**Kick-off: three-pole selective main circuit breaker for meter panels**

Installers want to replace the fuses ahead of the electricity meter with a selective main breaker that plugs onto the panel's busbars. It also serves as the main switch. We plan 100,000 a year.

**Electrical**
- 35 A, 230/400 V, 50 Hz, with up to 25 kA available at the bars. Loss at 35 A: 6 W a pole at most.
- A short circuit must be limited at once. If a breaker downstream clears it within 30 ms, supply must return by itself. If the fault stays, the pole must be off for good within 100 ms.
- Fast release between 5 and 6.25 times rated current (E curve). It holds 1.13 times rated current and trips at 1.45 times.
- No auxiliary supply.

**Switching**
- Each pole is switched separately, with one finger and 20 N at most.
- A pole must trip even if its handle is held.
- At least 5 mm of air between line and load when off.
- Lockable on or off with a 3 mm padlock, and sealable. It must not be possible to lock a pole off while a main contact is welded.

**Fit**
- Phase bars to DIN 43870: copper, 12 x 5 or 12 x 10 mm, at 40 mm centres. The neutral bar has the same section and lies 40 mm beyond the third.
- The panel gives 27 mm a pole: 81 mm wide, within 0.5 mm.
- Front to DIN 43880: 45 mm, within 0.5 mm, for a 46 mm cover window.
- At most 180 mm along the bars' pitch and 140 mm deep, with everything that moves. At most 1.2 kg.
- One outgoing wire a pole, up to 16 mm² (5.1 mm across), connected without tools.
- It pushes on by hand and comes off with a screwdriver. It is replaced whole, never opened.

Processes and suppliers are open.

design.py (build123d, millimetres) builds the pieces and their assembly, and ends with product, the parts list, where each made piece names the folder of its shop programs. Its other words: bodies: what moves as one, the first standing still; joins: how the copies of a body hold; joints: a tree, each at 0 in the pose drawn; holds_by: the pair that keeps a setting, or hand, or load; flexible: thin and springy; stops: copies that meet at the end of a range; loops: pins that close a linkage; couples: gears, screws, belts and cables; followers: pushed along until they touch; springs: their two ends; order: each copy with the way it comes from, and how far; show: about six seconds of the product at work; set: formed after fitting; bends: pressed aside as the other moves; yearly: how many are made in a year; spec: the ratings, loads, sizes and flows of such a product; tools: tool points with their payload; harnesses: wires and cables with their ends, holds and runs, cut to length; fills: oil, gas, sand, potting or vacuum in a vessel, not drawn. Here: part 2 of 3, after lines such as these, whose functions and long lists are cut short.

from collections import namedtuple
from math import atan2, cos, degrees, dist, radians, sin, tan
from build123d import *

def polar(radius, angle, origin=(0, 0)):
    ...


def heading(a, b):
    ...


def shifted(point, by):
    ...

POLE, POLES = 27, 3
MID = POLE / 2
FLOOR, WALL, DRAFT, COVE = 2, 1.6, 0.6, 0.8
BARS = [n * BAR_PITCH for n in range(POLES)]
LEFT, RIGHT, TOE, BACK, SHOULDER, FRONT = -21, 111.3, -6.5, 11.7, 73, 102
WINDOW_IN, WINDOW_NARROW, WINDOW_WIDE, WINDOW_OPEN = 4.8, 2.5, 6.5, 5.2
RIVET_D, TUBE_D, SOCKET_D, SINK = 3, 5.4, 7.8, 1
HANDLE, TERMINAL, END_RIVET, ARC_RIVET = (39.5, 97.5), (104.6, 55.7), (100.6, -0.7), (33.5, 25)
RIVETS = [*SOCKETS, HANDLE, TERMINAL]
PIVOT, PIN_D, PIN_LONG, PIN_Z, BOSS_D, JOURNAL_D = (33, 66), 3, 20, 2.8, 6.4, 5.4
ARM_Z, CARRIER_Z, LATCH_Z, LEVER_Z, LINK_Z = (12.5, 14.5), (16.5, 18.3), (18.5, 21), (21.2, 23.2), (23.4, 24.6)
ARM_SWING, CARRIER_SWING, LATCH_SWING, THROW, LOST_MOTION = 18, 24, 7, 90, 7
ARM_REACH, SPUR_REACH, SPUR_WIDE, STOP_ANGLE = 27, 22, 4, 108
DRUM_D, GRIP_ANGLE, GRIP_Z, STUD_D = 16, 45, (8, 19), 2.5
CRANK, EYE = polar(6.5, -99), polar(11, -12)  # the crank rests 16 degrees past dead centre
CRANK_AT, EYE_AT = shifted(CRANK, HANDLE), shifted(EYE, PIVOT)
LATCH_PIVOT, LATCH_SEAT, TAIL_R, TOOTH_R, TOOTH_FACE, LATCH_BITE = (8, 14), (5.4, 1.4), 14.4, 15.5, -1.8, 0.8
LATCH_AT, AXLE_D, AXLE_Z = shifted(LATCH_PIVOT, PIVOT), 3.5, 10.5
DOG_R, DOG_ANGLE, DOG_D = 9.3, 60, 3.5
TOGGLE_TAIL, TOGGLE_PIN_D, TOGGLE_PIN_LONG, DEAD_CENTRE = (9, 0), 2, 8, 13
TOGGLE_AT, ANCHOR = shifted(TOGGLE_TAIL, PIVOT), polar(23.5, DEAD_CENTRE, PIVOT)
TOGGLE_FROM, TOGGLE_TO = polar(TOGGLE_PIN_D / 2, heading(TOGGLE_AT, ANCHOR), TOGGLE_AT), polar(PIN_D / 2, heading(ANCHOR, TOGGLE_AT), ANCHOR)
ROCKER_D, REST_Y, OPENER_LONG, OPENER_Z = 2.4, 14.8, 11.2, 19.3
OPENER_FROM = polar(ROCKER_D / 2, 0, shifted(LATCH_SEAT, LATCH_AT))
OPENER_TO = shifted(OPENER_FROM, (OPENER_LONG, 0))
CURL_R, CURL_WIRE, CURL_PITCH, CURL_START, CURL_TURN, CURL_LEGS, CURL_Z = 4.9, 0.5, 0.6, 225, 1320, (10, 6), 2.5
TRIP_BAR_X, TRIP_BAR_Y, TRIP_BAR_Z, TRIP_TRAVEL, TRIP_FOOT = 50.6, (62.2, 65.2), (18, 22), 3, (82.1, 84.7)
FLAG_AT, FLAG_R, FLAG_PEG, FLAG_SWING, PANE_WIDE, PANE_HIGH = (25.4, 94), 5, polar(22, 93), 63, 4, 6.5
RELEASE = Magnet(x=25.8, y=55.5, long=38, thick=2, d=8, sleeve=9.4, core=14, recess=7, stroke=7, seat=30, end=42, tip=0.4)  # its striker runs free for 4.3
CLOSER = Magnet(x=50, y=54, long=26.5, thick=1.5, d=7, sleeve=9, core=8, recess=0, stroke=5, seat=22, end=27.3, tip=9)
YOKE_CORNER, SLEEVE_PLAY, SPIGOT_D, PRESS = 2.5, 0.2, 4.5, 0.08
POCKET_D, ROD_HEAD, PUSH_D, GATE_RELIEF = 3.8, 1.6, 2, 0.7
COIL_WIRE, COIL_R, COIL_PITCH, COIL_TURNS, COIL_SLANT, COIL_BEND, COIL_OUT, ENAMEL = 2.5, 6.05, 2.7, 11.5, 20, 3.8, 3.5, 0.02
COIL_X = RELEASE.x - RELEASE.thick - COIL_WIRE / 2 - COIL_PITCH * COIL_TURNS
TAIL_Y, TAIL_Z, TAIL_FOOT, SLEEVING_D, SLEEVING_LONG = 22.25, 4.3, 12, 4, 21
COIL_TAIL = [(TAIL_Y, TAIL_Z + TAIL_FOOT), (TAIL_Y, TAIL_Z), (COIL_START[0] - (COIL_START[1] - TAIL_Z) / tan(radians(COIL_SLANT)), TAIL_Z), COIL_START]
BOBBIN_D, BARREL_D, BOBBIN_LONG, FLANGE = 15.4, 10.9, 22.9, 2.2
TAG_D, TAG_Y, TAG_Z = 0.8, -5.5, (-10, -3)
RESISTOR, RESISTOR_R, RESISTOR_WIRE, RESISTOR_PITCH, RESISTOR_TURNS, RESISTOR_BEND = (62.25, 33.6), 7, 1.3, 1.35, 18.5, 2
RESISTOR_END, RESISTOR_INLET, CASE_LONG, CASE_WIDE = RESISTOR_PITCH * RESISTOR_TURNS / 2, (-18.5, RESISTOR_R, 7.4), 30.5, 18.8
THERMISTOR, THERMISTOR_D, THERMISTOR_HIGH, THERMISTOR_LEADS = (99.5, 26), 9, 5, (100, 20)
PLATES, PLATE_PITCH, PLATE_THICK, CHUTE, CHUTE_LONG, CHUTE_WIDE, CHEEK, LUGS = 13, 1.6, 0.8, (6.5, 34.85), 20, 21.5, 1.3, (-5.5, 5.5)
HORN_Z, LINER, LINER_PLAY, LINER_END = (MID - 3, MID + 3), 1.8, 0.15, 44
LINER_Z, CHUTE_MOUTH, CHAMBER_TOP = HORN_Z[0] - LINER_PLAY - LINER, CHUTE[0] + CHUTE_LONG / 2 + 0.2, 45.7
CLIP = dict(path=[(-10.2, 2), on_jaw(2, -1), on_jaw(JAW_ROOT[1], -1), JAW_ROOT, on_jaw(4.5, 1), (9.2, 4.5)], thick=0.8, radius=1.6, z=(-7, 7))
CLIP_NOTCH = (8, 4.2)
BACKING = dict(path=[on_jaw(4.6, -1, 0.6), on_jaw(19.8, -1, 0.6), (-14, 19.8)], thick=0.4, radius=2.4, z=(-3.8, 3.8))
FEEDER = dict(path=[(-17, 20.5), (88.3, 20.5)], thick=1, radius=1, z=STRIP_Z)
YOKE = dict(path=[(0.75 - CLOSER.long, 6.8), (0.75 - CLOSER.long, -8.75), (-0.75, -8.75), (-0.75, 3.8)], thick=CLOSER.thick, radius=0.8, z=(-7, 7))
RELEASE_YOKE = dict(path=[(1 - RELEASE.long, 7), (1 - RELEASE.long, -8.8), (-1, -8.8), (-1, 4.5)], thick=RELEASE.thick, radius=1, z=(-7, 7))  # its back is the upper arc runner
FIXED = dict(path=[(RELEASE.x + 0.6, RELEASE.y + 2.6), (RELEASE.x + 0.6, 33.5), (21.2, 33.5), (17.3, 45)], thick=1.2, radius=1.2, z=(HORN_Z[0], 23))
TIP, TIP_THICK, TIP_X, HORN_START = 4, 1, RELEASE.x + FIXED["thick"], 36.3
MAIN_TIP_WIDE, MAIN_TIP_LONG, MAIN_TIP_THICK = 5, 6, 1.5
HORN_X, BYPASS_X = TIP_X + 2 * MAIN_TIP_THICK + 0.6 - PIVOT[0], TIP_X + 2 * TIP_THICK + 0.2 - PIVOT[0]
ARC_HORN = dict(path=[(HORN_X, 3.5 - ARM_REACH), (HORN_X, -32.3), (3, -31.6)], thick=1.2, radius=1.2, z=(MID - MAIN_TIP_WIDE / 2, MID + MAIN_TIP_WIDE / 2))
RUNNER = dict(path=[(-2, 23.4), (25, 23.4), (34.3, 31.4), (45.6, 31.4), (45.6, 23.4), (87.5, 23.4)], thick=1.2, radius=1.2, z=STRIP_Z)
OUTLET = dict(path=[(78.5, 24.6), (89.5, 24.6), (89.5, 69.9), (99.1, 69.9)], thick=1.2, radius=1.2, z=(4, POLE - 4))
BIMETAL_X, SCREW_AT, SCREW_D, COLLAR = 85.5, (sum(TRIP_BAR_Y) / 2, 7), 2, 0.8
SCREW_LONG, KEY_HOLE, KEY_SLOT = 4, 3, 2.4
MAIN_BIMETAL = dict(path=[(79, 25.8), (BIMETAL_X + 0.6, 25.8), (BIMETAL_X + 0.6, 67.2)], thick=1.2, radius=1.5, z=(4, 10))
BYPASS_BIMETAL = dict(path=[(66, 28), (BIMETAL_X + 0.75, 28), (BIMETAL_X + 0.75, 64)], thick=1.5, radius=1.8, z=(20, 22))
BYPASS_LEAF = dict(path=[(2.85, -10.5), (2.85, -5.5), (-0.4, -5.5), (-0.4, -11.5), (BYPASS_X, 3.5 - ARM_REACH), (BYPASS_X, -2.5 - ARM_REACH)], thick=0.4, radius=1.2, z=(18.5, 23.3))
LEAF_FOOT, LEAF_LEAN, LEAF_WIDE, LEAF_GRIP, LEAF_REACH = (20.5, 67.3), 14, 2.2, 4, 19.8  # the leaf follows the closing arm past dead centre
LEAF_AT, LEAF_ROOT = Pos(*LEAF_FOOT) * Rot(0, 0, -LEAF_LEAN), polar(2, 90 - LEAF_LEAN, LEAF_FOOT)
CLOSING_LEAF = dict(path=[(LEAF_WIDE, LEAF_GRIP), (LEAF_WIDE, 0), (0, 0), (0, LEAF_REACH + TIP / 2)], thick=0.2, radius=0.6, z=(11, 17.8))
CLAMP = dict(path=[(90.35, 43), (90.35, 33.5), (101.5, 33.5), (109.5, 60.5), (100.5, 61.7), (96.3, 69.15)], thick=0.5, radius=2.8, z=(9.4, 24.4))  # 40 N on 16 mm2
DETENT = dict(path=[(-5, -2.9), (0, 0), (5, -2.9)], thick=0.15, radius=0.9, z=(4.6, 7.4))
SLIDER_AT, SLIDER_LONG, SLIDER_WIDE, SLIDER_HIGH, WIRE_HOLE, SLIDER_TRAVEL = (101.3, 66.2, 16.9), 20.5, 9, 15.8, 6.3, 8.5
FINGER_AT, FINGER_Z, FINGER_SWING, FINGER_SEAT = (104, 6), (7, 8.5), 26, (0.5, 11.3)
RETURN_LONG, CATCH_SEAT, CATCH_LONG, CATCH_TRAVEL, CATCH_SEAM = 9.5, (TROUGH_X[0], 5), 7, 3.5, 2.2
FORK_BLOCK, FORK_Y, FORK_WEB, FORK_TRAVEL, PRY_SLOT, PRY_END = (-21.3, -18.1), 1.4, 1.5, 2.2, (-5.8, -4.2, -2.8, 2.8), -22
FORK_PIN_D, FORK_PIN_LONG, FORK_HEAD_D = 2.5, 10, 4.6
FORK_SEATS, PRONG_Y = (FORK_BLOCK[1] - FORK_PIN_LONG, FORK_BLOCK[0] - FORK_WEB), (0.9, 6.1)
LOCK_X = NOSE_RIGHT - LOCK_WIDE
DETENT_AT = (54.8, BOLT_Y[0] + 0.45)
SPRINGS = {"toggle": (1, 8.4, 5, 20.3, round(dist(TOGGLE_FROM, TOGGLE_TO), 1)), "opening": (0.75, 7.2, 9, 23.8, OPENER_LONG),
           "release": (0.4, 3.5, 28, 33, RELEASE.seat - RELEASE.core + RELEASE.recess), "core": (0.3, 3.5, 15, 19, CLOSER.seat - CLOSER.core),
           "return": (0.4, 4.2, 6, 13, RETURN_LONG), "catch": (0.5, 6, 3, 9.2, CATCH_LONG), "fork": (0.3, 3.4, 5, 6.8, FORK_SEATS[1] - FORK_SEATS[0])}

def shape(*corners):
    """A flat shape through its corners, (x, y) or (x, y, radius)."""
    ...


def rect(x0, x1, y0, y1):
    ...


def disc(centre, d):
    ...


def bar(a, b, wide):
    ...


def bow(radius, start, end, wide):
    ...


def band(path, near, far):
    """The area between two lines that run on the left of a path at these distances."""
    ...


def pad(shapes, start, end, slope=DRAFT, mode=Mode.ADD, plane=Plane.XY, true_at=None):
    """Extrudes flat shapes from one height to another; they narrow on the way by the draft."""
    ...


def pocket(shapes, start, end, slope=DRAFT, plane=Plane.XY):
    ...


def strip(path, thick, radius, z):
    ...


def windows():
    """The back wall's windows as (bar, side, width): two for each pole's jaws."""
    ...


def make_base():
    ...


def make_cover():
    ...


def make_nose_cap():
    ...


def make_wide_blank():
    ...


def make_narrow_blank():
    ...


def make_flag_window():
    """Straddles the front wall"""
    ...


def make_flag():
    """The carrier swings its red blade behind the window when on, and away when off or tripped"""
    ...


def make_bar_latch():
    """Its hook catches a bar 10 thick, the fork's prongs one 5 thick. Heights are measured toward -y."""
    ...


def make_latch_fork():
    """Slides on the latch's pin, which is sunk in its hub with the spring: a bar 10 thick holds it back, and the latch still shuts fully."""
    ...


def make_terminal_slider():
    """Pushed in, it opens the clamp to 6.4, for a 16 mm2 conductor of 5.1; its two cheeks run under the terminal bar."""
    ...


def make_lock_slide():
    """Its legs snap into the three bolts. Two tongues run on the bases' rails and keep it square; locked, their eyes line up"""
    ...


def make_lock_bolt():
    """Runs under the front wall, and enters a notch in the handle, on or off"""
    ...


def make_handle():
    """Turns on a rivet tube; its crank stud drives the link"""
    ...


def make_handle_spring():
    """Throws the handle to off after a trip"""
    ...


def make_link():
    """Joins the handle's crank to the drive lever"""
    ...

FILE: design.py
def make_drive_lever():
    """Its tooth pushes the latch, and with it the carrier. Its slot pulls the carrier back by a dog, so the handle can't reach off while a contact sticks"""
    rim = TOOTH_R + 0.9
    with BuildPart() as lever:
        pad(disc((0, 0), 2 * TOOTH_R), LATCH_Z[0], LEVER_Z[0], 0)
        pad(rect(-9, TOOTH_FACE, 12.4, rim), LATCH_Z[0], LEVER_Z[0], 0, Mode.INTERSECT)
        pad(disc((0, 0), 2 * rim), *LEVER_Z, 0)
        pad(shape((0, 0), polar(2 * rim, 28), polar(2 * rim, 113)), LATCH_Z[0], LEVER_Z[1], 0, Mode.INTERSECT)
        pocket(bow(DOG_R, DOG_ANGLE - 3.5, DOG_ANGLE + CARRIER_SWING + 1, DOG_D + 0.6), *LEVER_Z, 0)
        pad(bar((0, 0), EYE, 5.4), *LEVER_Z, 0)
        pad(disc((0, 0), JOURNAL_D + 3), LATCH_Z[0], LEVER_Z[1], 0)
        pad(disc(EYE, STUD_D), LEVER_Z[1], LINK_Z[1] + 0.2, 0)
        pocket(disc((0, 0), JOURNAL_D + 0.15), LATCH_Z[0], LEVER_Z[1], 0)
    return lever.part


def make_latch():
    """The opening spring rocks on it just beside its pivot and keeps it caught; its tail slides round the trip bar's end"""
    nose, bite = TOOTH_FACE + 0.05 - LATCH_PIVOT[0], TOOTH_R - LATCH_BITE - LATCH_PIVOT[1]
    y = LATCH_SEAT[1]
    tail = Rot(0, 0, LATCH_SWING) * Pos(*LATCH_PIVOT).inverse() * bow(TAIL_R, -6 - CARRIER_SWING, heading((0, 0), LATCH_PIVOT), 2.4)
    with BuildPart() as latch:
        pad([disc((0, 0), 6), shape((nose, bite), (0, bite + 0.8), (0, 3), (nose, 2.8)), bar((2, y), LATCH_SEAT, 3), tail], *LATCH_Z, 0)
        pad(disc(LATCH_SEAT, 5), LATCH_Z[0], OPENER_Z + 0.8, 0)
        for side in (1, -1):
            pad(disc(LATCH_SEAT, ROCKER_D), OPENER_Z, OPENER_Z + side * SPRINGS["opening"][1] / 2)
        pad(disc((-6, REST_Y - LATCH_PIVOT[1] + 1), 2), LATCH_Z[1], CARRIER_Z[0] + 0.2, 0)  # rests on the carrier, which sets the bite
        pad(disc((0, 0), AXLE_D - 0.15), AXLE_Z, LATCH_Z[1], 0)
    return latch.part


def make_carrier():
    """Its sleeve runs on the pin and in the cover. It carries the latch, and the bypass leaf behind a shield;
    switched off, its peg throws the contact arm open and its head lifts the closing leaf"""
    peg = Rot(0, 0, -LOST_MOTION) * disc((-4.1, -6.5), 3.2)
    shield = shape((-3, -10.6), (-4.2, -20), (-4.2, -31.5, 1), (-0.5, -31.5, 1), (5, -12, 3), (5, -3, 2), (0, 0), (-3.5, 0), (-6.3, -4.4, 1), (-6.3, -6.7, 1))
    with BuildPart() as carrier:
        pad([disc((0, 0), JOURNAL_D + 3), bar((0, 0), LATCH_PIVOT, 5.6), shape((0, 0), (LATCH_PIVOT[0], REST_Y), (-1, REST_Y)), shield,
             bar((0, 0), polar(12, STOP_ANGLE - CARRIER_SWING), SPUR_WIDE), bar((FLAG_PEG[0], 13.2), FLAG_PEG, 3.4), peg], *CARRIER_Z, 0)
        pad(disc((0, 0), JOURNAL_D), ARM_Z[1] + 0.15, POLE - FLOOR - 0.15, 0)
        pad(peg, CARRIER_Z[0], ARM_Z[0])
        pad(disc(FLAG_PEG, 3.4), CARRIER_Z[0], ARM_Z[1] + 0.4, 0)
        pad(disc(LATCH_PIVOT, AXLE_D + 2.7), CARRIER_Z[0], AXLE_Z)
        pad(disc(LATCH_PIVOT, AXLE_D + 2.7), *CARRIER_Z, 0)
        pad([disc(FLAG_PEG, STUD_D), disc(polar(DOG_R, DOG_ANGLE), DOG_D)], CARRIER_Z[1], LEVER_Z[1], true_at=LEVER_Z[0])
        pad(rect(-0.25, 2.75, -10.5, -7.1), CARRIER_Z[1], BYPASS_LEAF["z"][1], true_at=BYPASS_LEAF["z"][1] + 3)
        pocket(disc((0, 0), PIN_D + 0.1), ARM_Z[1], PIN_Z + PIN_LONG + 0.4, 0)
        pocket(disc(LATCH_PIVOT, AXLE_D), AXLE_Z, CARRIER_Z[1], 0)
    return carrier.part


def make_trip_bar():
    """Either bimetal pushes it against the latch"""
    with BuildPart() as trip:
        pad([rect(TRIP_BAR_X, BIMETAL_X, *TRIP_BAR_Z), rect(*TRIP_FOOT, SCREW_AT[1] - 2, TRIP_BAR_Z[1])], -TRIP_BAR_Y[0], -TRIP_BAR_Y[1], 0, plane=Plane.XZ)
    return trip.part


def make_contact_arm():
    """Main contact; its spur closes the magnet's leaf while it stands open"""
    face, spur, tail, half = HORN_X + ARC_HORN["thick"] / 2, STOP_ANGLE - ARM_SWING, TOGGLE_TAIL[0], SPUR_WIDE / 2
    on_spur = lambda along, across, r: (*polar(across, spur + 90, polar(along, spur)), r)
    corners = [(-2.5, -4.5, 2), (-2.5, 7 - ARM_REACH, 1), (face, 4.5 - ARM_REACH, 1), (face, -4.5 - ARM_REACH, 1.4), (2.5, -3.9 - ARM_REACH, 1.5), (2.5, -3, 2),
               (tail + 3, -3, 2.95), (tail + 3, 3, 2.95), on_spur(3.5, -half, 2), on_spur(SPUR_REACH + half, -half, 1.9), on_spur(SPUR_REACH + half, half, 1.9), on_spur(4.5, half, 1.5),
               (-4, 1.8, 2), (-3.7, -0.5, 2)]
    with BuildPart() as arm:
        pad(shape(*corners), 0, ARM_Z[1] - ARM_Z[0], 0)
        pocket([disc((0, 0), PIN_D + 0.1), disc(TOGGLE_TAIL, TOGGLE_PIN_D)], 0, 3, 0)
    return arm.part


def make_neutral_finger():
    x, y = FINGER_SEAT
    corners = [(-3.3, -3.3, 3.2), (9, -4.4, 6), (19, -3.4, 4), (23.4, -1.4, 0.8), (20, 1.1, 3), (16.5, 1.7, 4), (9.2, -0.2, 6), (5, 0.2, 2), (x, 5.5, 2),
               (x, y - 1.1, 0.3), (x + 2, y - 1.1, 0.8), (x + 2, y + 1.1, 0.8), (x, y + 1.1, 0.3), (x, y + 3, 0.8), (-3.3, y + 3, 0.8)]
    with BuildPart() as finger:
        pad(shape(*corners), 0, FINGER_Z[1] - FINGER_Z[0], 0)
        pocket(disc((0, 0), 3.2), 0, 2, 0)
    return finger.part


def make_jaw_clip():
    """Grips both narrow edges of a 12 mm bar."""
    wide, deep = CLIP_NOTCH
    with BuildPart() as clip:
        strip(**CLIP)
        pocket(rect(-12, 0, 0, deep), -wide / 2, wide / 2, 0)
    return clip.part


def make_strip(sizes):
    with BuildPart() as piece:
        strip(**sizes)
    return piece.part


def make_jaw_spring():
    return make_strip(BACKING)


def make_feeder_bar():
    with BuildPart() as feeder:
        pad(band(FEEDER["path"], -FEEDER["thick"] / 2, FEEDER["thick"] / 2), *FEEDER["z"], 0)
    return feeder.part


def make_arc_runner():
    return make_strip(RUNNER)


def make_main_bimetal():
    """The screw in its tip sets the overload trip in the closed pole, and is sealed with lacquer"""
    back = BIMETAL_X + MAIN_BIMETAL["thick"]
    with BuildPart() as bimetal:
        strip(**MAIN_BIMETAL)
        pad(disc(SCREW_AT, SCREW_D + MAIN_BIMETAL["thick"]), back, back + COLLAR, 0, plane=Plane.YZ)
        pocket(disc(SCREW_AT, SCREW_D), BIMETAL_X, back + COLLAR, 0, Plane.YZ)  # M2
    return bimetal.part


def make_bypass_bimetal():
    """Its foot is potted with the resistor, so it trips on the resistor's heat as well as on its own current"""
    return make_strip(BYPASS_BIMETAL)


def make_bypass_leaf():
    return make_strip(BYPASS_LEAF)


def make_closing_leaf():
    return make_strip(CLOSING_LEAF)


def make_clamp_spring():
    """Its foot is fast to the terminal bar, so no plastic carries the contact force; a pull on the wire wedges its edge tighter"""
    return make_strip(CLAMP)


def make_detent_spring():
    return make_strip(DETENT)


def make_terminal_bar():
    x = OUTLET["path"][1][0]
    with BuildPart() as terminal:
        strip(**OUTLET)
        pocket(disc(SCREW_AT, KEY_HOLE), x - 2, x + 2, 0, Plane.YZ)  # for the set screw and its key
    return terminal.part


def make_fixed_contact():
    """Its horn narrows to run between the liners, and loops back so that the current drives the arc into the chute"""
    with BuildPart() as contact:
        strip(**FIXED)
        pocket([rect(0, TIP_X + 1, 0, HORN_START), rect(0, RELEASE.x - 1, 0, CHAMBER_TOP)], HORN_Z[1], FIXED["z"][1], 0)
        pocket(disc((RELEASE.y, MID), PUSH_D + 0.6), RELEASE.x, TIP_X, 0, Plane.YZ)
    return contact.part


def make_arc_horn():
    """Carries the arm's tip, and hands the arc's root over to the runner"""
    return make_strip(ARC_HORN)


def make_liner(*far_side):
    """Two steatite plates narrow the arc's way from the contacts to the chute; the gas flows back behind them"""
    with BuildPart() as liner:
        pad(shape((CHUTE_MOUTH + 0.1, 24.3, 0.5), (24.6, 24.3, 1), *far_side, (CHUTE_MOUTH + 0.1, CHAMBER_TOP - 0.3, 0.5)), 0, LINER, 0)
    return liner.part


def make_long_liner():
    return make_liner((33.9, 32.3, 2), (LINER_END, 32.3, 1), (LINER_END, CHAMBER_TOP - 0.3, 1))


def make_short_liner():
    return make_liner((33.7, 32.1, 0.5), (33.7, 33.9, 0.5), (RELEASE.x - 0.3, 33.9, 1.5), (RELEASE.x - 0.3, CHAMBER_TOP - 0.3, 0.5))


def make_tip(wide, long=TIP, thick=TIP_THICK):
    """Silver tin oxide"""
    with BuildPart() as tip:
        pad(shape(*[(x * wide / 2, y * long / 2, 0.5) for x, y in ((1, 1), (-1, 1), (-1, -1), (1, -1))]), 0, thick, 0)
    return tip.part


def make_main_tip():
    return make_tip(MAIN_TIP_WIDE, MAIN_TIP_LONG, MAIN_TIP_THICK)


def make_contact_tip():
    return make_tip(TIP)


def make_yoke(magnet=CLOSER, sizes=YOKE):
    with BuildPart() as yoke:
        strip(**sizes)
        pocket(disc((0, 0), SPIGOT_D), -magnet.thick, 0, 0, Plane.YZ)
        corners = [shape((YOKE_CORNER, 7 * s), (7, 7 * s), (7, YOKE_CORNER * s)) for s in (1, -1) if magnet is CLOSER]  # room for the main lead
        pocket([disc((0, 0), magnet.sleeve + 0.1), *corners], -magnet.long, magnet.thick - magnet.long, 0, Plane.YZ)
    return yoke.part


def make_release_yoke():
    return make_yoke(RELEASE, RELEASE_YOKE)


def make_round(*steps):
    """A round piece along z: each step (diameter, from, to) is added, or bored if its diameter is negative."""
    with BuildPart() as piece:
        for d, start, end in steps:
            pad(disc((0, 0), abs(d)), start, end, 0, Mode.ADD if d > 0 else Mode.SUBTRACT)
    return piece.part


def make_sleeve(magnet=CLOSER):
    return make_round((magnet.sleeve, -magnet.end, -magnet.thick), (-magnet.d - SLEEVE_PLAY, -magnet.end, 0))


def make_pole_core(magnet=CLOSER):
    return make_round((magnet.d + SLEEVE_PLAY + PRESS, -magnet.core, -magnet.thick), (SPIGOT_D + PRESS, -magnet.thick, 0),
                      (-PUSH_D - 0.3, -magnet.core, 0), (-POCKET_D, -magnet.end, magnet.recess - magnet.core))


def make_plunger(magnet=CLOSER):
    """The dimple in its pocket clears the gate mark on the rod's head"""
    floor = -magnet.seat - ROD_HEAD
    return make_round((magnet.d, -magnet.end, -magnet.core - magnet.stroke), (-POCKET_D, floor, 0), (-PUSH_D, floor - GATE_RELIEF, floor))


def make_push_rod(magnet=CLOSER):
    return make_round((POCKET_D - 0.2, -magnet.seat - ROD_HEAD, -magnet.seat), (PUSH_D, -magnet.seat, magnet.tip))


def make_release_sleeve():
    return make_sleeve(RELEASE)


def make_release_core():
    return make_pole_core(RELEASE)


def make_release_plunger():
    return make_plunger(RELEASE)


def make_striker():
    return make_push_rod(RELEASE)


def make_bobbin():
    """Carries the closing coil. The flanges' feet stand on the yoke, and each holds a pin for one end of the winding"""
    half = BOBBIN_LONG / 2
    with BuildPart() as bobbin:
        add(make_round((BARREL_D, 0, half), (BOBBIN_D, half - FLANGE, half)))
        pad(shape((-6.5, 0), (-6.5, -7.6), (0, -7.75), (6.5, -7.6), (6.5, 0)), half - FLANGE, half, 0)
        pocket(disc((0, 0), CLOSER.sleeve + 0.3), half, 0)
        pocket(disc((TAG_Y, half - FLANGE / 2), TAG_D - 0.01), *TAG_Z, 0, Plane.YZ)
        mirror(about=Plane.XY)
    return bobbin.part


def make_coil_pin():
    return make_round((TAG_D, *TAG_Z))


def make_closing_coil():
    half = BOBBIN_LONG / 2 - FLANGE
    return make_round((BOBBIN_D - 0.2, -half, half), (-BARREL_D, -half, half))


def make_resistor():
    wire = RESISTOR_WIRE + 0.02
    half = RESISTOR_END + wire / 2
    with BuildPart() as resistor:
        with BuildLine() as tail:
            FilletPolyline(RESISTOR_INLET, (-RESISTOR_END, *RESISTOR_INLET[1:]), (-RESISTOR_END, RESISTOR_R, 0), radius=RESISTOR_BEND)
        with BuildSketch(Plane(RESISTOR_INLET, z_dir=(1, 0, 0))):
            Circle(RESISTOR_WIRE / 2)
        sweep(path=tail.wire())
        pad(disc((RESISTOR_END, -RESISTOR_R), RESISTOR_WIRE), 0, BYPASS_BIMETAL["z"][1] - MID, 0)
        pad(disc((0, 0), 2 * RESISTOR_R + wire), -half, half, 0, plane=Plane.YZ)
        pocket(disc((0, 0), 2 * RESISTOR_R - wire), -half, half, 0, Plane.YZ)
    return resistor.part


def make_resistor_case():
    """A steatite trough, filled with cement round the resistor: a lasting fault warms the block by 100 K"""
    x, y, r = CASE_LONG / 2, CASE_WIDE / 2, RESISTOR_R + RESISTOR_WIRE / 2 + 0.06
    foot = BYPASS_BIMETAL["path"][0][1] - RESISTOR[1]
    with BuildPart() as case:
        pad(shape((-x, -y, 1), (x, -y, 1), (x, y, 1), (-x, y, 1)), -y, y, 0)
        pocket(bar((0, 0), (0, 2 * y), 2 * r), 1.5 - x, x - 1.5, 0, Plane.YZ)
        pocket([rect(-x, 0, r - 1.6, r), rect(0, x, foot - 0.85, foot + 0.85)], y, BYPASS_BIMETAL["z"][0] - MID - 0.05, 0)
    return case.part


def make_trip_coil():
    """Carries the whole current. E curve: between 5 and 6.25 times the rating, as the release spring sets it, the striker's blow throws the arm over centre"""
    tail = [(COIL_X, *at) for at in COIL_TAIL]
    long, last = COIL_PITCH * COIL_TURNS, polar(COIL_R, COIL_SLANT + 90, (RELEASE.y, MID))
    with BuildPart() as coil:
        with BuildLine() as wire:
            FilletPolyline(*tail, radius=COIL_BEND)
            add(Edge.make_helix(COIL_PITCH, long, COIL_R).moved(Plane((COIL_X, RELEASE.y, MID), (0, *polar(1, COIL_SLANT - 90)), (1, 0, 0)).location))
            Line((COIL_X + long, *last), (COIL_X + long, *polar(-COIL_OUT, COIL_SLANT, last)))
        with BuildSketch(Plane(tail[0])):
            Circle(COIL_WIRE / 2 + ENAMEL)
        sweep(path=wire.wire(), transition=Transition.TRANSFORMED)
    return coil.part


def make_tail_sleeving():
    """Covers the trip coil's tail, which runs on the floor under the arc chute's exhaust"""
    return make_round((SLEEVING_D, 0, SLEEVING_LONG), (-COIL_WIRE - 0.2, 0, SLEEVING_LONG))


def make_arc_plate():
    """Its V draws the arc in. The stack splits it in 14, about 400 V against a mains peak of 325"""
    x, y = CHUTE_LONG / 2, MID - FLOOR - CHEEK - 0.1
    edge = [(-x, y, 0.5), *[p for at in LUGS for p in ((at - 2, y), (at - 2, y + CHEEK - 0.1), (at + 2, y + CHEEK - 0.1), (at + 2, y))], (x, y, 0.5), (x, 5, 0.8)]
    with BuildPart() as plate:
        pad(shape(*edge, (1, 0, 1), *[(p[0], -p[1], *p[2:]) for p in edge[::-1]]), -PLATE_THICK / 2, PLATE_THICK / 2, 0)
    return plate.part


def plate_places():
    return [(n - (PLATES - 1) / 2) * PLATE_PITCH for n in range(PLATES)]


def make_chute_cheek():
    """The arc plates' lugs are pressed into its slots"""
    with BuildPart() as cheek:
        pad(rect(-CHUTE_LONG / 2, CHUTE_LONG / 2, -CHUTE_WIDE / 2, CHUTE_WIDE / 2), -CHEEK / 2, CHEEK / 2, 0)
        pocket([rect(x - 2 + PRESS / 2, x + 2 - PRESS / 2, y - PLATE_THICK / 2, y + PLATE_THICK / 2) for x in LUGS for y in plate_places()], -CHEEK, CHEEK, 0)
    return cheek.part


def make_spring(name):
    wire, outer, _, _, fitted = SPRINGS[name]
    return make_round((outer, 0, fitted), (2 * wire - outer, 0, fitted))


def make_toggle_spring():
    return make_spring("toggle")


def make_opening_spring():
    return make_spring("opening")


def make_release_spring():
    return make_spring("release")


def make_fork_spring():
    return make_spring("fork")


def make_catch_spring():
    return make_spring("catch")


def make_core_spring():
    return make_spring("core")


def make_return_spring():
    return make_spring("return")


def make_rivet():
    top = POLES * POLE - SINK
    return make_round((RIVET_D, SINK, top), (4.5, top, top + 0.5), (4.2, SINK - 0.5, SINK), (1 - RIVET_D, 0, top + 1))


def make_pivot_pin():
    return make_round((PIN_D, 0, PIN_LONG))


def make_fork_pin():
    """The grooves raise its end"""
    return make_round((FORK_HEAD_D, -1.5, 0), (FORK_PIN_D, 0, FORK_PIN_LONG), (FORK_PIN_D + PRESS, FORK_PIN_LONG - 3, FORK_PIN_LONG))


def make_set_screw():
    return make_round((SCREW_D, -SCREW_LONG, 0))


def make_toggle_pin():
    """The toggle spring rocks on it; the grooves raise its middle"""
    return make_round((TOGGLE_PIN_D, -TOGGLE_PIN_LONG / 2, TOGGLE_PIN_LONG / 2), (TOGGLE_PIN_D + 0.1, -1.3, 1.3))


def make_thermistor():
    """Saves the closing coil if the contact arm fails to close"""
    return make_round((THERMISTOR_D, 0, THERMISTOR_HIGH))


def aimed(start, end, z):
    return Plane((*start, z), z_dir=(end[0] - start[0], end[1] - start[1], 0)).location


FINGER_SPRING = shifted(FINGER_AT, FINGER_SEAT)
TIP_Y, BYPASS_Z = PIVOT[1] - ARM_REACH, sum(BYPASS_LEAF["z"]) / 2
TAGS = [(CLOSER.x + (CLOSER.long + s * (BOBBIN_LONG - FLANGE)) / 2, CLOSER.y + TAG_Y) for s in (-1, 1)]
BLANKS = [(n, b, s, w) for n in range(POLES) for b, s, w in windows() if b != BARS[-1 - n] and w != WINDOW_OPEN]

if __name__ == "__main__":
    poles = [Pos(0, 0, n * POLE) for n in range(POLES)]
    along_x, pivot = Rot(0, 90, 0), Pos(*PIVOT)
    jaws = [Pos(BARS[-1 - n], 0, n * POLE + MID) * Rot(0, 180 * (n == 2), 0) for n in range(POLES)]
    releases = [pole * Pos(RELEASE.x, RELEASE.y, MID) for pole in poles]
    closers = [pole * Pos(CLOSER.x, CLOSER.y, MID) * Rot(0, 180, 0) for pole in poles]
    blanks = lambda wide: [Pos(b + s * (WINDOW_IN + w / 2), BACK, n * POLE + MID) * Rot(0, 180 * (s < 0), 0) for n, b, s, w in BLANKS if w == wide]
    tips = [*[Pos(x, TIP_Y, BYPASS_Z) for x in (TIP_X, TIP_X + TIP_THICK)], LEAF_AT * Pos(CLOSING_LEAF["thick"] / 2, LEAF_REACH, sum(CLOSING_LEAF["z"]) / 2)]
    fork_head = Pos(FORK_SEATS[0], FORK_Y, POLE + MID) * along_x

    def copies(piece, places, place=Location()):
        return [each * place * piece for each in places]

    assembly = Compound(children=[
        *copies(make_base(), poles),  # Base
        *copies(make_cover(), poles),  # Cover
        *copies(make_nose_cap(), poles),  # Nose cap
        *copies(make_wide_blank(), blanks(WINDOW_WIDE)),  # Wide blank
        *copies(make_narrow_blank(), blanks(WINDOW_NARROW)),  # Narrow blank
        *copies(make_jaw_clip(), jaws),  # Jaw clip
        *copies(make_jaw_spring(), jaws),  # Jaw spring
        *copies(make_feeder_bar(), poles),  # Feeder bar
        *copies(make_trip_coil(), poles),  # Trip coil
        *copies(make_tail_sleeving(), poles, Pos(COIL_X, TAIL_Y + COIL_BEND, TAIL_Z) * Rot(-90, 0, 0)),  # Tail sleeving
        *copies(make_release_yoke(), releases),  # Release yoke
        *copies(make_release_sleeve(), releases, along_x),  # Release sleeve
        *copies(make_release_core(), releases, along_x),  # Release core
        *copies(make_release_plunger(), releases, along_x),  # Release plunger
        *copies(make_release_spring(), releases, along_x * Pos(0, 0, -RELEASE.seat)),  # Release spring
        *copies(make_yoke(), closers),  # Yoke
        *copies(make_sleeve(), closers, along_x),  # Sleeve
        *copies(make_pole_core(), closers, along_x),  # Pole core
        *copies(make_plunger(), closers, along_x),  # Plunger
        *copies(make_core_spring(), closers, along_x * Pos(0, 0, -CLOSER.seat)),  # Core spring
        *copies(make_striker(), releases, along_x),  # Striker
        *copies(make_push_rod(), closers, along_x),  # Push rod
        *copies(make_bobbin(), closers, along_x * Pos(0, 0, -CLOSER.long / 2)),  # Bobbin
        *copies(make_closing_coil(), closers, along_x * Pos(0, 0, -CLOSER.long / 2)),  # Closing coil
        *copies(make_coil_pin(), [pole * Pos(*at, MID) for at in TAGS for pole in poles]),  # Coil pin
        *copies(make_fixed_contact(), poles),  # Fixed contact
        *copies(make_contact_tip(), [pole * place for place in tips for pole in poles], along_x),  # Contact tip
        *copies(make_main_tip(), [pole * Pos(x, TIP_Y, MID) for x in (TIP_X, TIP_X + MAIN_TIP_THICK) for pole in poles], along_x),  # Main tip
        *copies(make_arc_plate(), [pole * Pos(0, y, MID) for pole in poles for y in plate_places()], Pos(*CHUTE) * Rot(90, 0, 0)),  # Arc plate
        *copies(make_chute_cheek(), [pole * Pos(0, 0, MID + s * (MID - FLOOR - CHEEK / 2 - 0.05)) for s in (-1, 1) for pole in poles], Pos(*CHUTE)),  # Chute cheek
        *copies(make_arc_runner(), poles),  # Arc runner
        *copies(make_long_liner(), poles, Pos(0, 0, LINER_Z)),  # Long liner
        *copies(make_short_liner(), poles, Pos(0, 0, HORN_Z[1] + LINER_PLAY)),  # Short liner
        *copies(make_terminal_bar(), poles),  # Terminal bar
        *copies(make_main_bimetal(), poles),  # Main bimetal
        *copies(make_bypass_bimetal(), poles),  # Bypass bimetal
        *copies(make_set_screw(), poles, Pos(TRIP_FOOT[1] + SCREW_LONG, *SCREW_AT) * along_x),  # Set screw
        *copies(make_resistor_case(), poles, Pos(*RESISTOR, MID)),  # Resistor case
        *copies(make_resistor(), poles, Pos(*RESISTOR, MID)),  # Resistor
        *copies(make_pivot_pin(), [pole * Pos(*at, PIN_Z) for at in (PIVOT, ANCHOR) for pole in poles]),  # Pivot pin
        *copies(make_contact_arm(), poles, pivot * Pos(0, 0, ARM_Z[0])),  # Contact arm
        *copies(make_arc_horn(), poles, pivot),  # Arc horn
        *copies(make_toggle_pin(), poles, Pos(*TOGGLE_AT, MID)),  # Toggle pin
        *copies(make_toggle_spring(), poles, aimed(TOGGLE_FROM, TOGGLE_TO, MID)),  # Toggle spring
        *copies(make_closing_leaf(), poles, LEAF_AT),  # Closing leaf
        *copies(make_carrier(), poles, pivot),  # Carrier
        *copies(make_bypass_leaf(), poles, pivot),  # Bypass leaf
        *copies(make_latch(), poles, Pos(*LATCH_AT)),  # Latch
        *copies(make_opening_spring(), poles, aimed(OPENER_FROM, OPENER_TO, OPENER_Z)),  # Opening spring
        *copies(make_drive_lever(), poles, pivot),  # Drive lever
        *copies(make_trip_bar(), poles),  # Trip bar
        *copies(make_flag(), poles, Pos(*FLAG_AT)),  # Flag
        *copies(make_flag_window(), poles, Pos(FLAG_AT[0], FRONT, MID + PANE_HIGH / 2)),  # Flag window
        *copies(make_handle_spring(), poles, Pos(*HANDLE, CURL_Z)),  # Handle spring
        *copies(make_handle(), poles, Pos(*HANDLE)),  # Handle
        *copies(make_link(), poles, Pos(*CRANK_AT, LINK_Z[0]) * Rot(0, 0, heading(CRANK_AT, EYE_AT))),  # Link
        *copies(make_lock_bolt(), poles),  # Lock bolt
        *copies(make_thermistor(), poles, Pos(*THERMISTOR, FLOOR)),  # Thermistor
        *copies(make_clamp_spring(), poles),  # Clamp spring
        *copies(make_terminal_slider(), poles, Pos(*SLIDER_AT)),  # Terminal slider
        *copies(make_neutral_finger(), poles, Pos(*FINGER_AT, FINGER_Z[0])),  # Neutral finger
        *copies(make_return_spring(), poles, Pos(*FINGER_SPRING, sum(FINGER_Z) / 2) * along_x),  # Return spring
        Pos(*CATCH_SEAT, POLE + MID) * along_x * make_catch_spring(),  # Catch spring-1
        Pos(0, 0, POLE + MID) * make_bar_latch(),  # Bar latch-1
        Pos(0, 0, POLE + MID) * make_latch_fork(),  # Latch fork-1
        fork_head * make_fork_spring(),  # Fork spring-1
        fork_head * make_fork_pin(),  # Fork pin-1
        Pos(LOCK_X, FRONT, 0) * make_lock_slide(),  # Lock slide-1
        *copies(make_detent_spring(), poles, Pos(*DETENT_AT)),  # Detent spring
        *copies(make_rivet(), [Pos(*at) for at in RIVETS]),  # Rivet
    ])


GREY, RESIN = "#c9cdd2 plastic", "PA6-GF30 V0"
MADE = {
    "Base": (RESIN, GREY), "Cover": (RESIN, GREY), "Nose cap": (RESIN, GREY), "Wide blank": (RESIN, GREY), "Narrow blank": (RESIN, GREY),
    "Bar latch": (RESIN, "#1f2933 plastic"), "Latch fork": (RESIN, "#1f2933 plastic"), "Terminal slider": (RESIN, "#1f3347 plastic"), "Lock slide": ("PA6 V0", "#4f8aa3 plastic"),
    "Handle": (RESIN, "#3a4048 plastic"), "Drive lever": (RESIN, "white plastic"), "Latch": (RESIN, "black plastic"), "Carrier": (RESIN, "#d9d2b8 plastic"), "Trip bar": (RESIN, "white plastic"),
    "Striker": (RESIN, "white plastic"), "Push rod": (RESIN, "white plastic"), "Bobbin": (RESIN, "white plastic"), "Chute cheek": (RESIN, "#b5483a plastic"), "Lock bolt": (RESIN, "white plastic"),
    "Flag": (RESIN, "red plastic"), "Flag window": ("PC V0", "clear"),
    "Feeder bar": ("copper ETP", "copper"), "Fixed contact": ("copper ETP", "copper"), "Contact arm": ("copper ETP", "silver"),
    "Terminal bar": ("copper ETP", "tin"), "Neutral finger": ("copper ETP", "copper"), "Closing coil": ("copper winding", "copper"),
    "Contact tip": ("silver contact AgSnO2", "silver"), "Main tip": ("silver contact AgSnO2", "silver"), "Arc horn": ("copper ETP", "silver"),
    "Resistor": ("kanthal FeCrAl", "steel"), **dict.fromkeys(("Resistor case", "Long liner", "Short liner"), ("ceramic steatite", "white ceramic")),
    **dict.fromkeys(("Sleeve", "Release sleeve"), ("G10 laminate", "#c8c98a plastic")),
    "Main bimetal": ("bimetal strip steel", "steel"), "Bypass bimetal": ("bimetal strip steel", "steel"),  # TB1435 of low resistance, and TB20110 of high
    **dict.fromkeys(("Yoke", "Release yoke", "Arc runner"), ("steel DC01", "copper")), "Arc plate": ("steel DC01", "nickel"), "Link": ("steel DC01", "zinc steel"),
    **dict.fromkeys(("Pole core", "Plunger", "Release core", "Release plunger"), ("cold-heading steel C10C", "zinc steel")),
    "Jaw clip": ("beryllium copper", "silver"),  # mill-hardened strip, in spring temper
    "Trip coil": ("copper ETP", "copper"),  # enamelled wire
    "Closing leaf": ("phosphor bronze", "silver"), "Bypass leaf": ("phosphor bronze", "silver"),
    **{name + " spring": ("stainless spring steel 301", "stainless steel") for name in ("Jaw", "Clamp", "Detent")},
    **{name + " spring": ("spring steel", "steel") for name in ("Toggle", "Opening", "Release", "Core", "Return", "Catch", "Fork", "Handle")}}
FLEXIBLE = ("Bypass leaf", "Closing leaf", "Jaw spring", "Clamp spring", "Detent spring", "Handle spring")
UP, DOWN, X, Y, MINUS_X, MINUS_Y = [0, 0, 1], [0, 0, -1], [1, 0, 0], [0, 1, 0], [-1, 0, 0], [0, -1, 0]


def put(*names, way=UP, travel=30, **more):
    return {"put": list(names), "from": way, "travel": travel, **more}

def magnet_steps(name, way, yoke, sleeve, core, plunger, rod, spring, *first):
    """Steps that build a magnet, which is filled from this way once the first pieces are on its yoke."""
    back = [-way[0], 0, 0]
    return [{"group": f"core of {name}", "steps": [put(sleeve), put(core, way=back), put(spring, way=way, travel=40)]},
            {"group": f"plunger of {name}", "steps": [put(plunger), put(rod, way=back)]},
            {"group": name, "steps": [put(yoke), *first, put(f"@core of {name}", way=way, travel=45), put(f"@plunger of {name}", way=way, travel=50)]}]


def pole_entries(n):
    """Bodies, joins, joints and steps of pole n, counted from 1."""
    m, z = n + POLES, (n - 1) * POLE
    c = lambda *names: [f"{name}-{n}" for name in names]
    at = lambda point, height: [*point, z + height]
    handle, link, lever, carrier, latch, arm, striker, closer, trip, finger, slider, flag, leaf, bypass = (f"{name} {n}" for name in (
        "handle", "link", "lever", "carrier", "latch", "arm", "striker", "closer", "trip", "finger", "slider", "flag", "leaf", "bypass"))
    arm_tip, bypass_tip, leaf_tip = f"Main tip-{m}", f"Contact tip-{m}", f"Contact tip-{m + POLES}"
    hinge = lambda name, on, point, height, **more: {"name": name, "type": "hinge", "on": on, "moves": name, "at": at(point, height), "axis": UP, **more}
    slide = lambda name, point, height, way, travel, **more: {"name": name, "type": "slide", "on": "frame", "moves": name, "at": at(point, height), "axis": [way, 0, 0], "range": [0, travel], **more}
    stop = lambda joint, value, *between: {"joint": joint, "at": value, "between": list(between)}
    spring = lambda copy, a, start, b, end, height: {"copy": copy, "from": [a, at(start, height)], "to": [b, at(end, height)]}
    end = lambda name, point, out, by="weld", k=n, **more: {"on": f"{name}-{k}", "by": by, "at": at(point[:2], point[2]), "out": out, **more}
    lead = lambda name, after, wire, amps, a, b, *way: {"name": f"{name} {n}", "after": after, "ends": {"a": a, "b": b}, "wires": [[f"{name} {n}", "a.1", "b.1", wire, amps]],
                                                        "runs": [["a", way[0], *[at(p[:2], p[2]) for p in way[1:]], "b"]]}
    on_thermistor = lambda way, height, **more: end("Thermistor", (*polar(THERMISTOR_D / 2, way, THERMISTOR), height), [*polar(1, way), 0], "solder", **more)
    plates = [f"Arc plate-{(n - 1) * PLATES + k + 1}" for k in range(PLATES)]
    blanks = [f"{name} blank-{k + 1}" for name, wide in (("Wide", WINDOW_WIDE), ("Narrow", WINDOW_NARROW)) for k, b in enumerate(b for b in BLANKS if b[3] == wide) if b[0] == n - 1]
    curl_end, wired = CURL_START - CURL_TURN, f"Neutral finger-{n}"
    return {
        "bodies": {handle: c("Handle"), link: c("Link"), lever: c("Drive lever"), carrier: c("Carrier"), latch: c("Latch"), flag: c("Flag"),
                   arm: [*c("Contact arm", "Arc horn", "Toggle pin"), arm_tip], leaf: [*c("Closing leaf"), leaf_tip], bypass: [*c("Bypass leaf"), bypass_tip],
                   striker: c("Release plunger", "Striker"), closer: c("Plunger", "Push rod"), trip: c("Trip bar"), finger: c("Neutral finger"), slider: c("Terminal slider")},
        "joins": [[*c(a, b), how] for a, b, how in (
            ("Jaw clip", "Feeder bar", "solder"), ("Jaw spring", "Feeder bar", "solder"), ("Trip coil", "Release yoke", "solder"), ("Fixed contact", "Release yoke", "solder"),
            ("Arc runner", "Terminal bar", "solder"), ("Main bimetal", "Terminal bar", "solder"), ("Clamp spring", "Terminal bar", "solder"),
            ("Trip coil", "Feeder bar", "weld"), ("Bypass bimetal", "Resistor", "weld"),
            ("Contact tip", "Fixed contact", "braze"), ("Main tip", "Fixed contact", "braze"), ("Arc horn", "Contact arm", "braze"),  # brazed between electrodes, not in a furnace
            ("Set screw", "Main bimetal", "glue"), ("Resistor", "Resistor case", "glue"), ("Bypass bimetal", "Resistor case", "glue"),  # lacquer and ceramic cement
            ("Pole core", "Sleeve", "press"), ("Pole core", "Yoke", "press"), ("Release core", "Release sleeve", "press"), ("Release core", "Release yoke", "press"),
            ("Closing coil", "Bobbin", "glue"), ("Toggle pin", "Contact arm", "press"), ("Bypass leaf", "Carrier", "clamp"), ("Closing leaf", "Base", "clamp"))]
        + [[arm_tip, *c("Arc horn"), "braze"], [bypass_tip, *c("Bypass leaf"), "weld"], [leaf_tip, *c("Closing leaf"), "weld"]]  # spot welds keep the leaves' temper
        + [[f"Coil pin-{k}", *c("Bobbin"), "press"] for k in (n, m)]
        + [[plate, f"Chute cheek-{k}", "press"] for plate in plates for k in (n, m)],
        "joints": [hinge(handle, "frame", HANDLE, MID, range=[0, THROW]), hinge(link, handle, CRANK_AT, LINK_Z[0]), hinge(lever, "frame", PIVOT, LEVER_Z[0]),
                   hinge(carrier, "frame", PIVOT, CARRIER_Z[0], range=[-2, CARRIER_SWING]),  # the crank's dead centre drives it a little past on
                   hinge(latch, carrier, LATCH_AT, LATCH_Z[0], range=[-LATCH_SWING - 5, 0]), hinge(arm, "frame", PIVOT, MID, range=[0, ARM_SWING]), hinge(flag, "frame", FLAG_AT, LEVER_Z[0]),
                   hinge(leaf, "frame", LEAF_ROOT, MID, range=[0, 18], flexes=f"Closing leaf-{n}"),
                   hinge(bypass, carrier, shifted(PIVOT, (-0.4, -10.6)), BYPASS_Z, range=[0, 3.5], flexes=f"Bypass leaf-{n}"),
                   slide(striker, (RELEASE.x, RELEASE.y), MID, 1, RELEASE.stroke), slide(closer, (CLOSER.x, CLOSER.y), MID, -1, CLOSER.stroke),
                   slide(trip, (BIMETAL_X, TRIP_BAR_Y[0]), LATCH_Z[0], -1, TRIP_TRAVEL, holds_by="load"),
                   hinge(finger, "frame", FINGER_AT, FINGER_Z[0], range=[-FINGER_SWING, 0]), slide(slider, SLIDER_AT[:2], SLIDER_AT[2], -1, SLIDER_TRAVEL)],
        "loops": [{"between": [link, lever], "at": at(EYE_AT, LINK_Z[0]), "axis": UP}],
        "couples": [{"follows": flag, "drive": carrier, "ratio": -FLAG_SWING / CARRIER_SWING, "between": c("Flag", "Carrier")}],
        "followers": [{"joint": latch, "between": c("Latch", "Trip bar"), "toward": 1}, {"joint": carrier, "between": c("Latch", "Drive lever"), "toward": 1},
                      {"joint": arm, "between": c("Contact arm", "Carrier", "Striker"), "toward": -1},  # past dead centre it stays open until the push rod shuts it
                      {"joint": leaf, "between": [leaf_tip, *c("Contact arm", "Carrier")], "toward": -1}, {"joint": bypass, "between": [bypass_tip, *c("Contact tip")], "toward": -1}],
        "stops": [stop(handle, 0, *c("Handle", "Base")), stop(handle, THROW, *c("Handle", "Base")), stop(carrier, CARRIER_SWING, *c("Carrier", "Base")), stop(latch, 0, *c("Latch", "Carrier")),
                  stop(arm, 0, arm_tip, *c("Main tip")), stop(arm, ARM_SWING, *c("Contact arm", "Base")),
                  stop(striker, 0, *c("Release plunger", "Base")), stop(striker, RELEASE.stroke, *c("Release plunger", "Release core")),
                  stop(closer, 0, *c("Plunger", "Base")), stop(closer, CLOSER.stroke, *c("Plunger", "Pole core")),
                  stop(trip, 0, *c("Trip bar", "Bypass bimetal")), stop(trip, TRIP_TRAVEL, *c("Trip bar", "Base")), stop(finger, 0, *c("Neutral finger", "Nose cap")),
                  stop(slider, 0, *c("Terminal slider", "Base")), stop(slider, SLIDER_TRAVEL, *c("Terminal slider", "Terminal bar"))],
        "harnesses": [
            lead("Main lead", f"Main bimetal-{n}", "6 mm2 flex copper braid, PTFE taped, brown", 35, end("Contact arm", (33, 59, 10.6), [0.97, 0, -0.26]),
                 end("Main bimetal", (BIMETAL_X - 1, 59.7, 6.5), [-0.97, 0, -0.26]), 54, (50, 58, 4.2), (72, 59, 4.2)),
            lead("Bypass lead", f"@bypass contact {n}", "1.5 mm2 PTFE flex red", 0.1, end("Bypass leaf", (36.7, 58, 20), [-0.2, -0.98, 0]), end("Resistor", (45, 41.2, 20.9), [-0.9, 0.44, 0]), 20.5),
            lead("Bimetal lead", f"@resistor {n}", "1.5 mm2 PTFE flex red", 0.1, end("Bypass bimetal", (BIMETAL_X - 0.8, 59, 21), MINUS_Y), end("Terminal bar", (87.9, 36, 16), Y), 23),
            lead("Magnet lead", f"Closing coil-{n}", "AWG26 PTFE black", 0.1, end("Closing leaf", (21.6, 66.9, 13), [0, -0.8, -0.6], "solder", after=wired), end("Coil pin", (*TAGS[0], 4), [-0.5, 0.87, 0], "solder"), 48, (26, 58, 3), (42, 53, 3)),
            lead("Coil lead", f"Closing coil-{n}", "AWG26 PTFE blue", 0.1, end("Coil pin", (*TAGS[1], 4), [0.5, -0.87, 0], "solder", m), on_thermistor(THERMISTOR_LEADS[0], 3.5, after=wired), 34, (82, 44, 3), (90, 40, 3)),
            lead("Neutral lead", wired, "AWG26 PTFE blue", 0.1, on_thermistor(THERMISTOR_LEADS[1], 4.5), end("Neutral finger", (102.6, 20.3, 7.75), Y, "solder"), 21)],
        "springs": [spring(f"Toggle spring-{n}", arm, TOGGLE_FROM, "frame", TOGGLE_TO, MID), spring(f"Opening spring-{n}", latch, OPENER_FROM, "frame", OPENER_TO, OPENER_Z),
                    spring(f"Release spring-{n}", striker, (RELEASE.x - RELEASE.seat, RELEASE.y), "frame", (RELEASE.x - RELEASE.core + RELEASE.recess, RELEASE.y), MID),
                    spring(f"Core spring-{n}", closer, (CLOSER.x + CLOSER.seat, CLOSER.y), "frame", (CLOSER.x + CLOSER.core, CLOSER.y), MID),
                    spring(f"Return spring-{n}", finger, FINGER_SPRING, "frame", shifted(FINGER_SPRING, (RETURN_LONG, 0)), sum(FINGER_Z) / 2),
                    spring(f"Clamp spring-{n}", "frame", CLAMP["path"][0], slider, CLAMP["path"][-2], SLIDER_AT[2]),
                    {"copy": f"Handle spring-{n}", "from": ["frame", at(polar(CURL_LEGS[0], CURL_START + 90, polar(CURL_R, CURL_START, HANDLE)), CURL_Z)],
                     "to": [handle, at(polar(CURL_LEGS[1], curl_end - 90, polar(CURL_R, curl_end, HANDLE)), CURL_Z + CURL_PITCH * CURL_TURN / 360)]}],
        "order": [
            {"group": f"contact {n}", "steps": [put(*c("Fixed contact")), put(*c("Main tip", "Contact tip"), way=X)]},
            {"group": f"coil {n}", "steps": [put(*c("Trip coil")), {"put": c("Tail sleeving"), "in_place": "threaded"}]},
            *magnet_steps(f"release {n}", MINUS_X, *c("Release yoke", "Release sleeve", "Release core", "Release plunger", "Striker", "Release spring"),
                          put(f"@coil {n}", way=DOWN), put(f"@contact {n}", way=X), *[put(name, way=MINUS_Y) for name in c("Feeder bar", "Jaw clip", "Jaw spring")]),
            {"group": f"spool {n}", "steps": [put(*c("Bobbin")), put(f"Coil pin-{n}", f"Coil pin-{m}", way=DOWN), {"put": c("Closing coil"), "in_place": "wound"}]},
            *magnet_steps(f"closing magnet {n}", X, *c("Yoke", "Sleeve", "Pole core", "Plunger", "Push rod", "Core spring"), put(f"@spool {n}", way=Y)),
            {"group": f"arm {n}", "steps": [put(*c("Contact arm")), put(*c("Arc horn"), way=MINUS_Y), put(arm_tip, way=MINUS_X), put(*c("Toggle pin"))]},
            {"group": f"load side {n}", "steps": [put(*c("Terminal bar")), put(*c("Arc runner"), way=MINUS_Y), put(*c("Clamp spring")), put(f"@arm {n}"), put(*c("Main bimetal"), way=DOWN)]},
            {"group": f"chute {n}", "steps": [put(*c("Chute cheek")), put(*plates), put(f"Chute cheek-{m}")]},
            {"group": f"winding {n}", "steps": [put(*c("Resistor")), put(*c("Bypass bimetal"))]},
            {"group": f"resistor {n}", "steps": [put(*c("Resistor case")), put(f"@winding {n}")]},
            {"group": f"bypass contact {n}", "steps": [put(*c("Bypass leaf")), put(bypass_tip, way=MINUS_X)]},
            {"group": f"closing contact {n}", "steps": [put(*c("Closing leaf")), put(leaf_tip, way=X)]},
            {"group": f"pole {n}", "steps": [
                put(*c("Base")), put(*blanks), put(*c("Long liner", "Pivot pin"), f"Pivot pin-{m}"),
                *[put(f"@{name} {n}") for name in ("release", "load side", "chute", "resistor", "closing contact", "closing magnet")],
                *[put(name) for name in c("Short liner", "Toggle spring", "Thermistor", "Neutral finger", "Return spring", "Carrier")], put(f"@bypass contact {n}"),
                *[put(name) for name in c("Latch", "Opening spring", "Drive lever", "Flag", "Trip bar", "Handle spring", "Handle", "Link", "Detent spring", "Lock bolt", "Terminal slider", "Nose cap", "Flag window")],
                *([put("Bar latch-1"), put("Catch spring-1")] if n == 2 else []), put(*c("Cover")), put(*c("Set screw"), way=X, travel=45)]}]}


ENTRIES = [pole_entries(n + 1) for n in range(POLES)]
every = lambda key: [entry for pole in ENTRIES for entry in pole[key]]
all_poles = lambda joint, value: {f"{joint} {n + 1}": value for n in range(POLES)}

product = {
    "name": "Three-pole selective main circuit breaker, 35 A",
    "yearly": 100000,
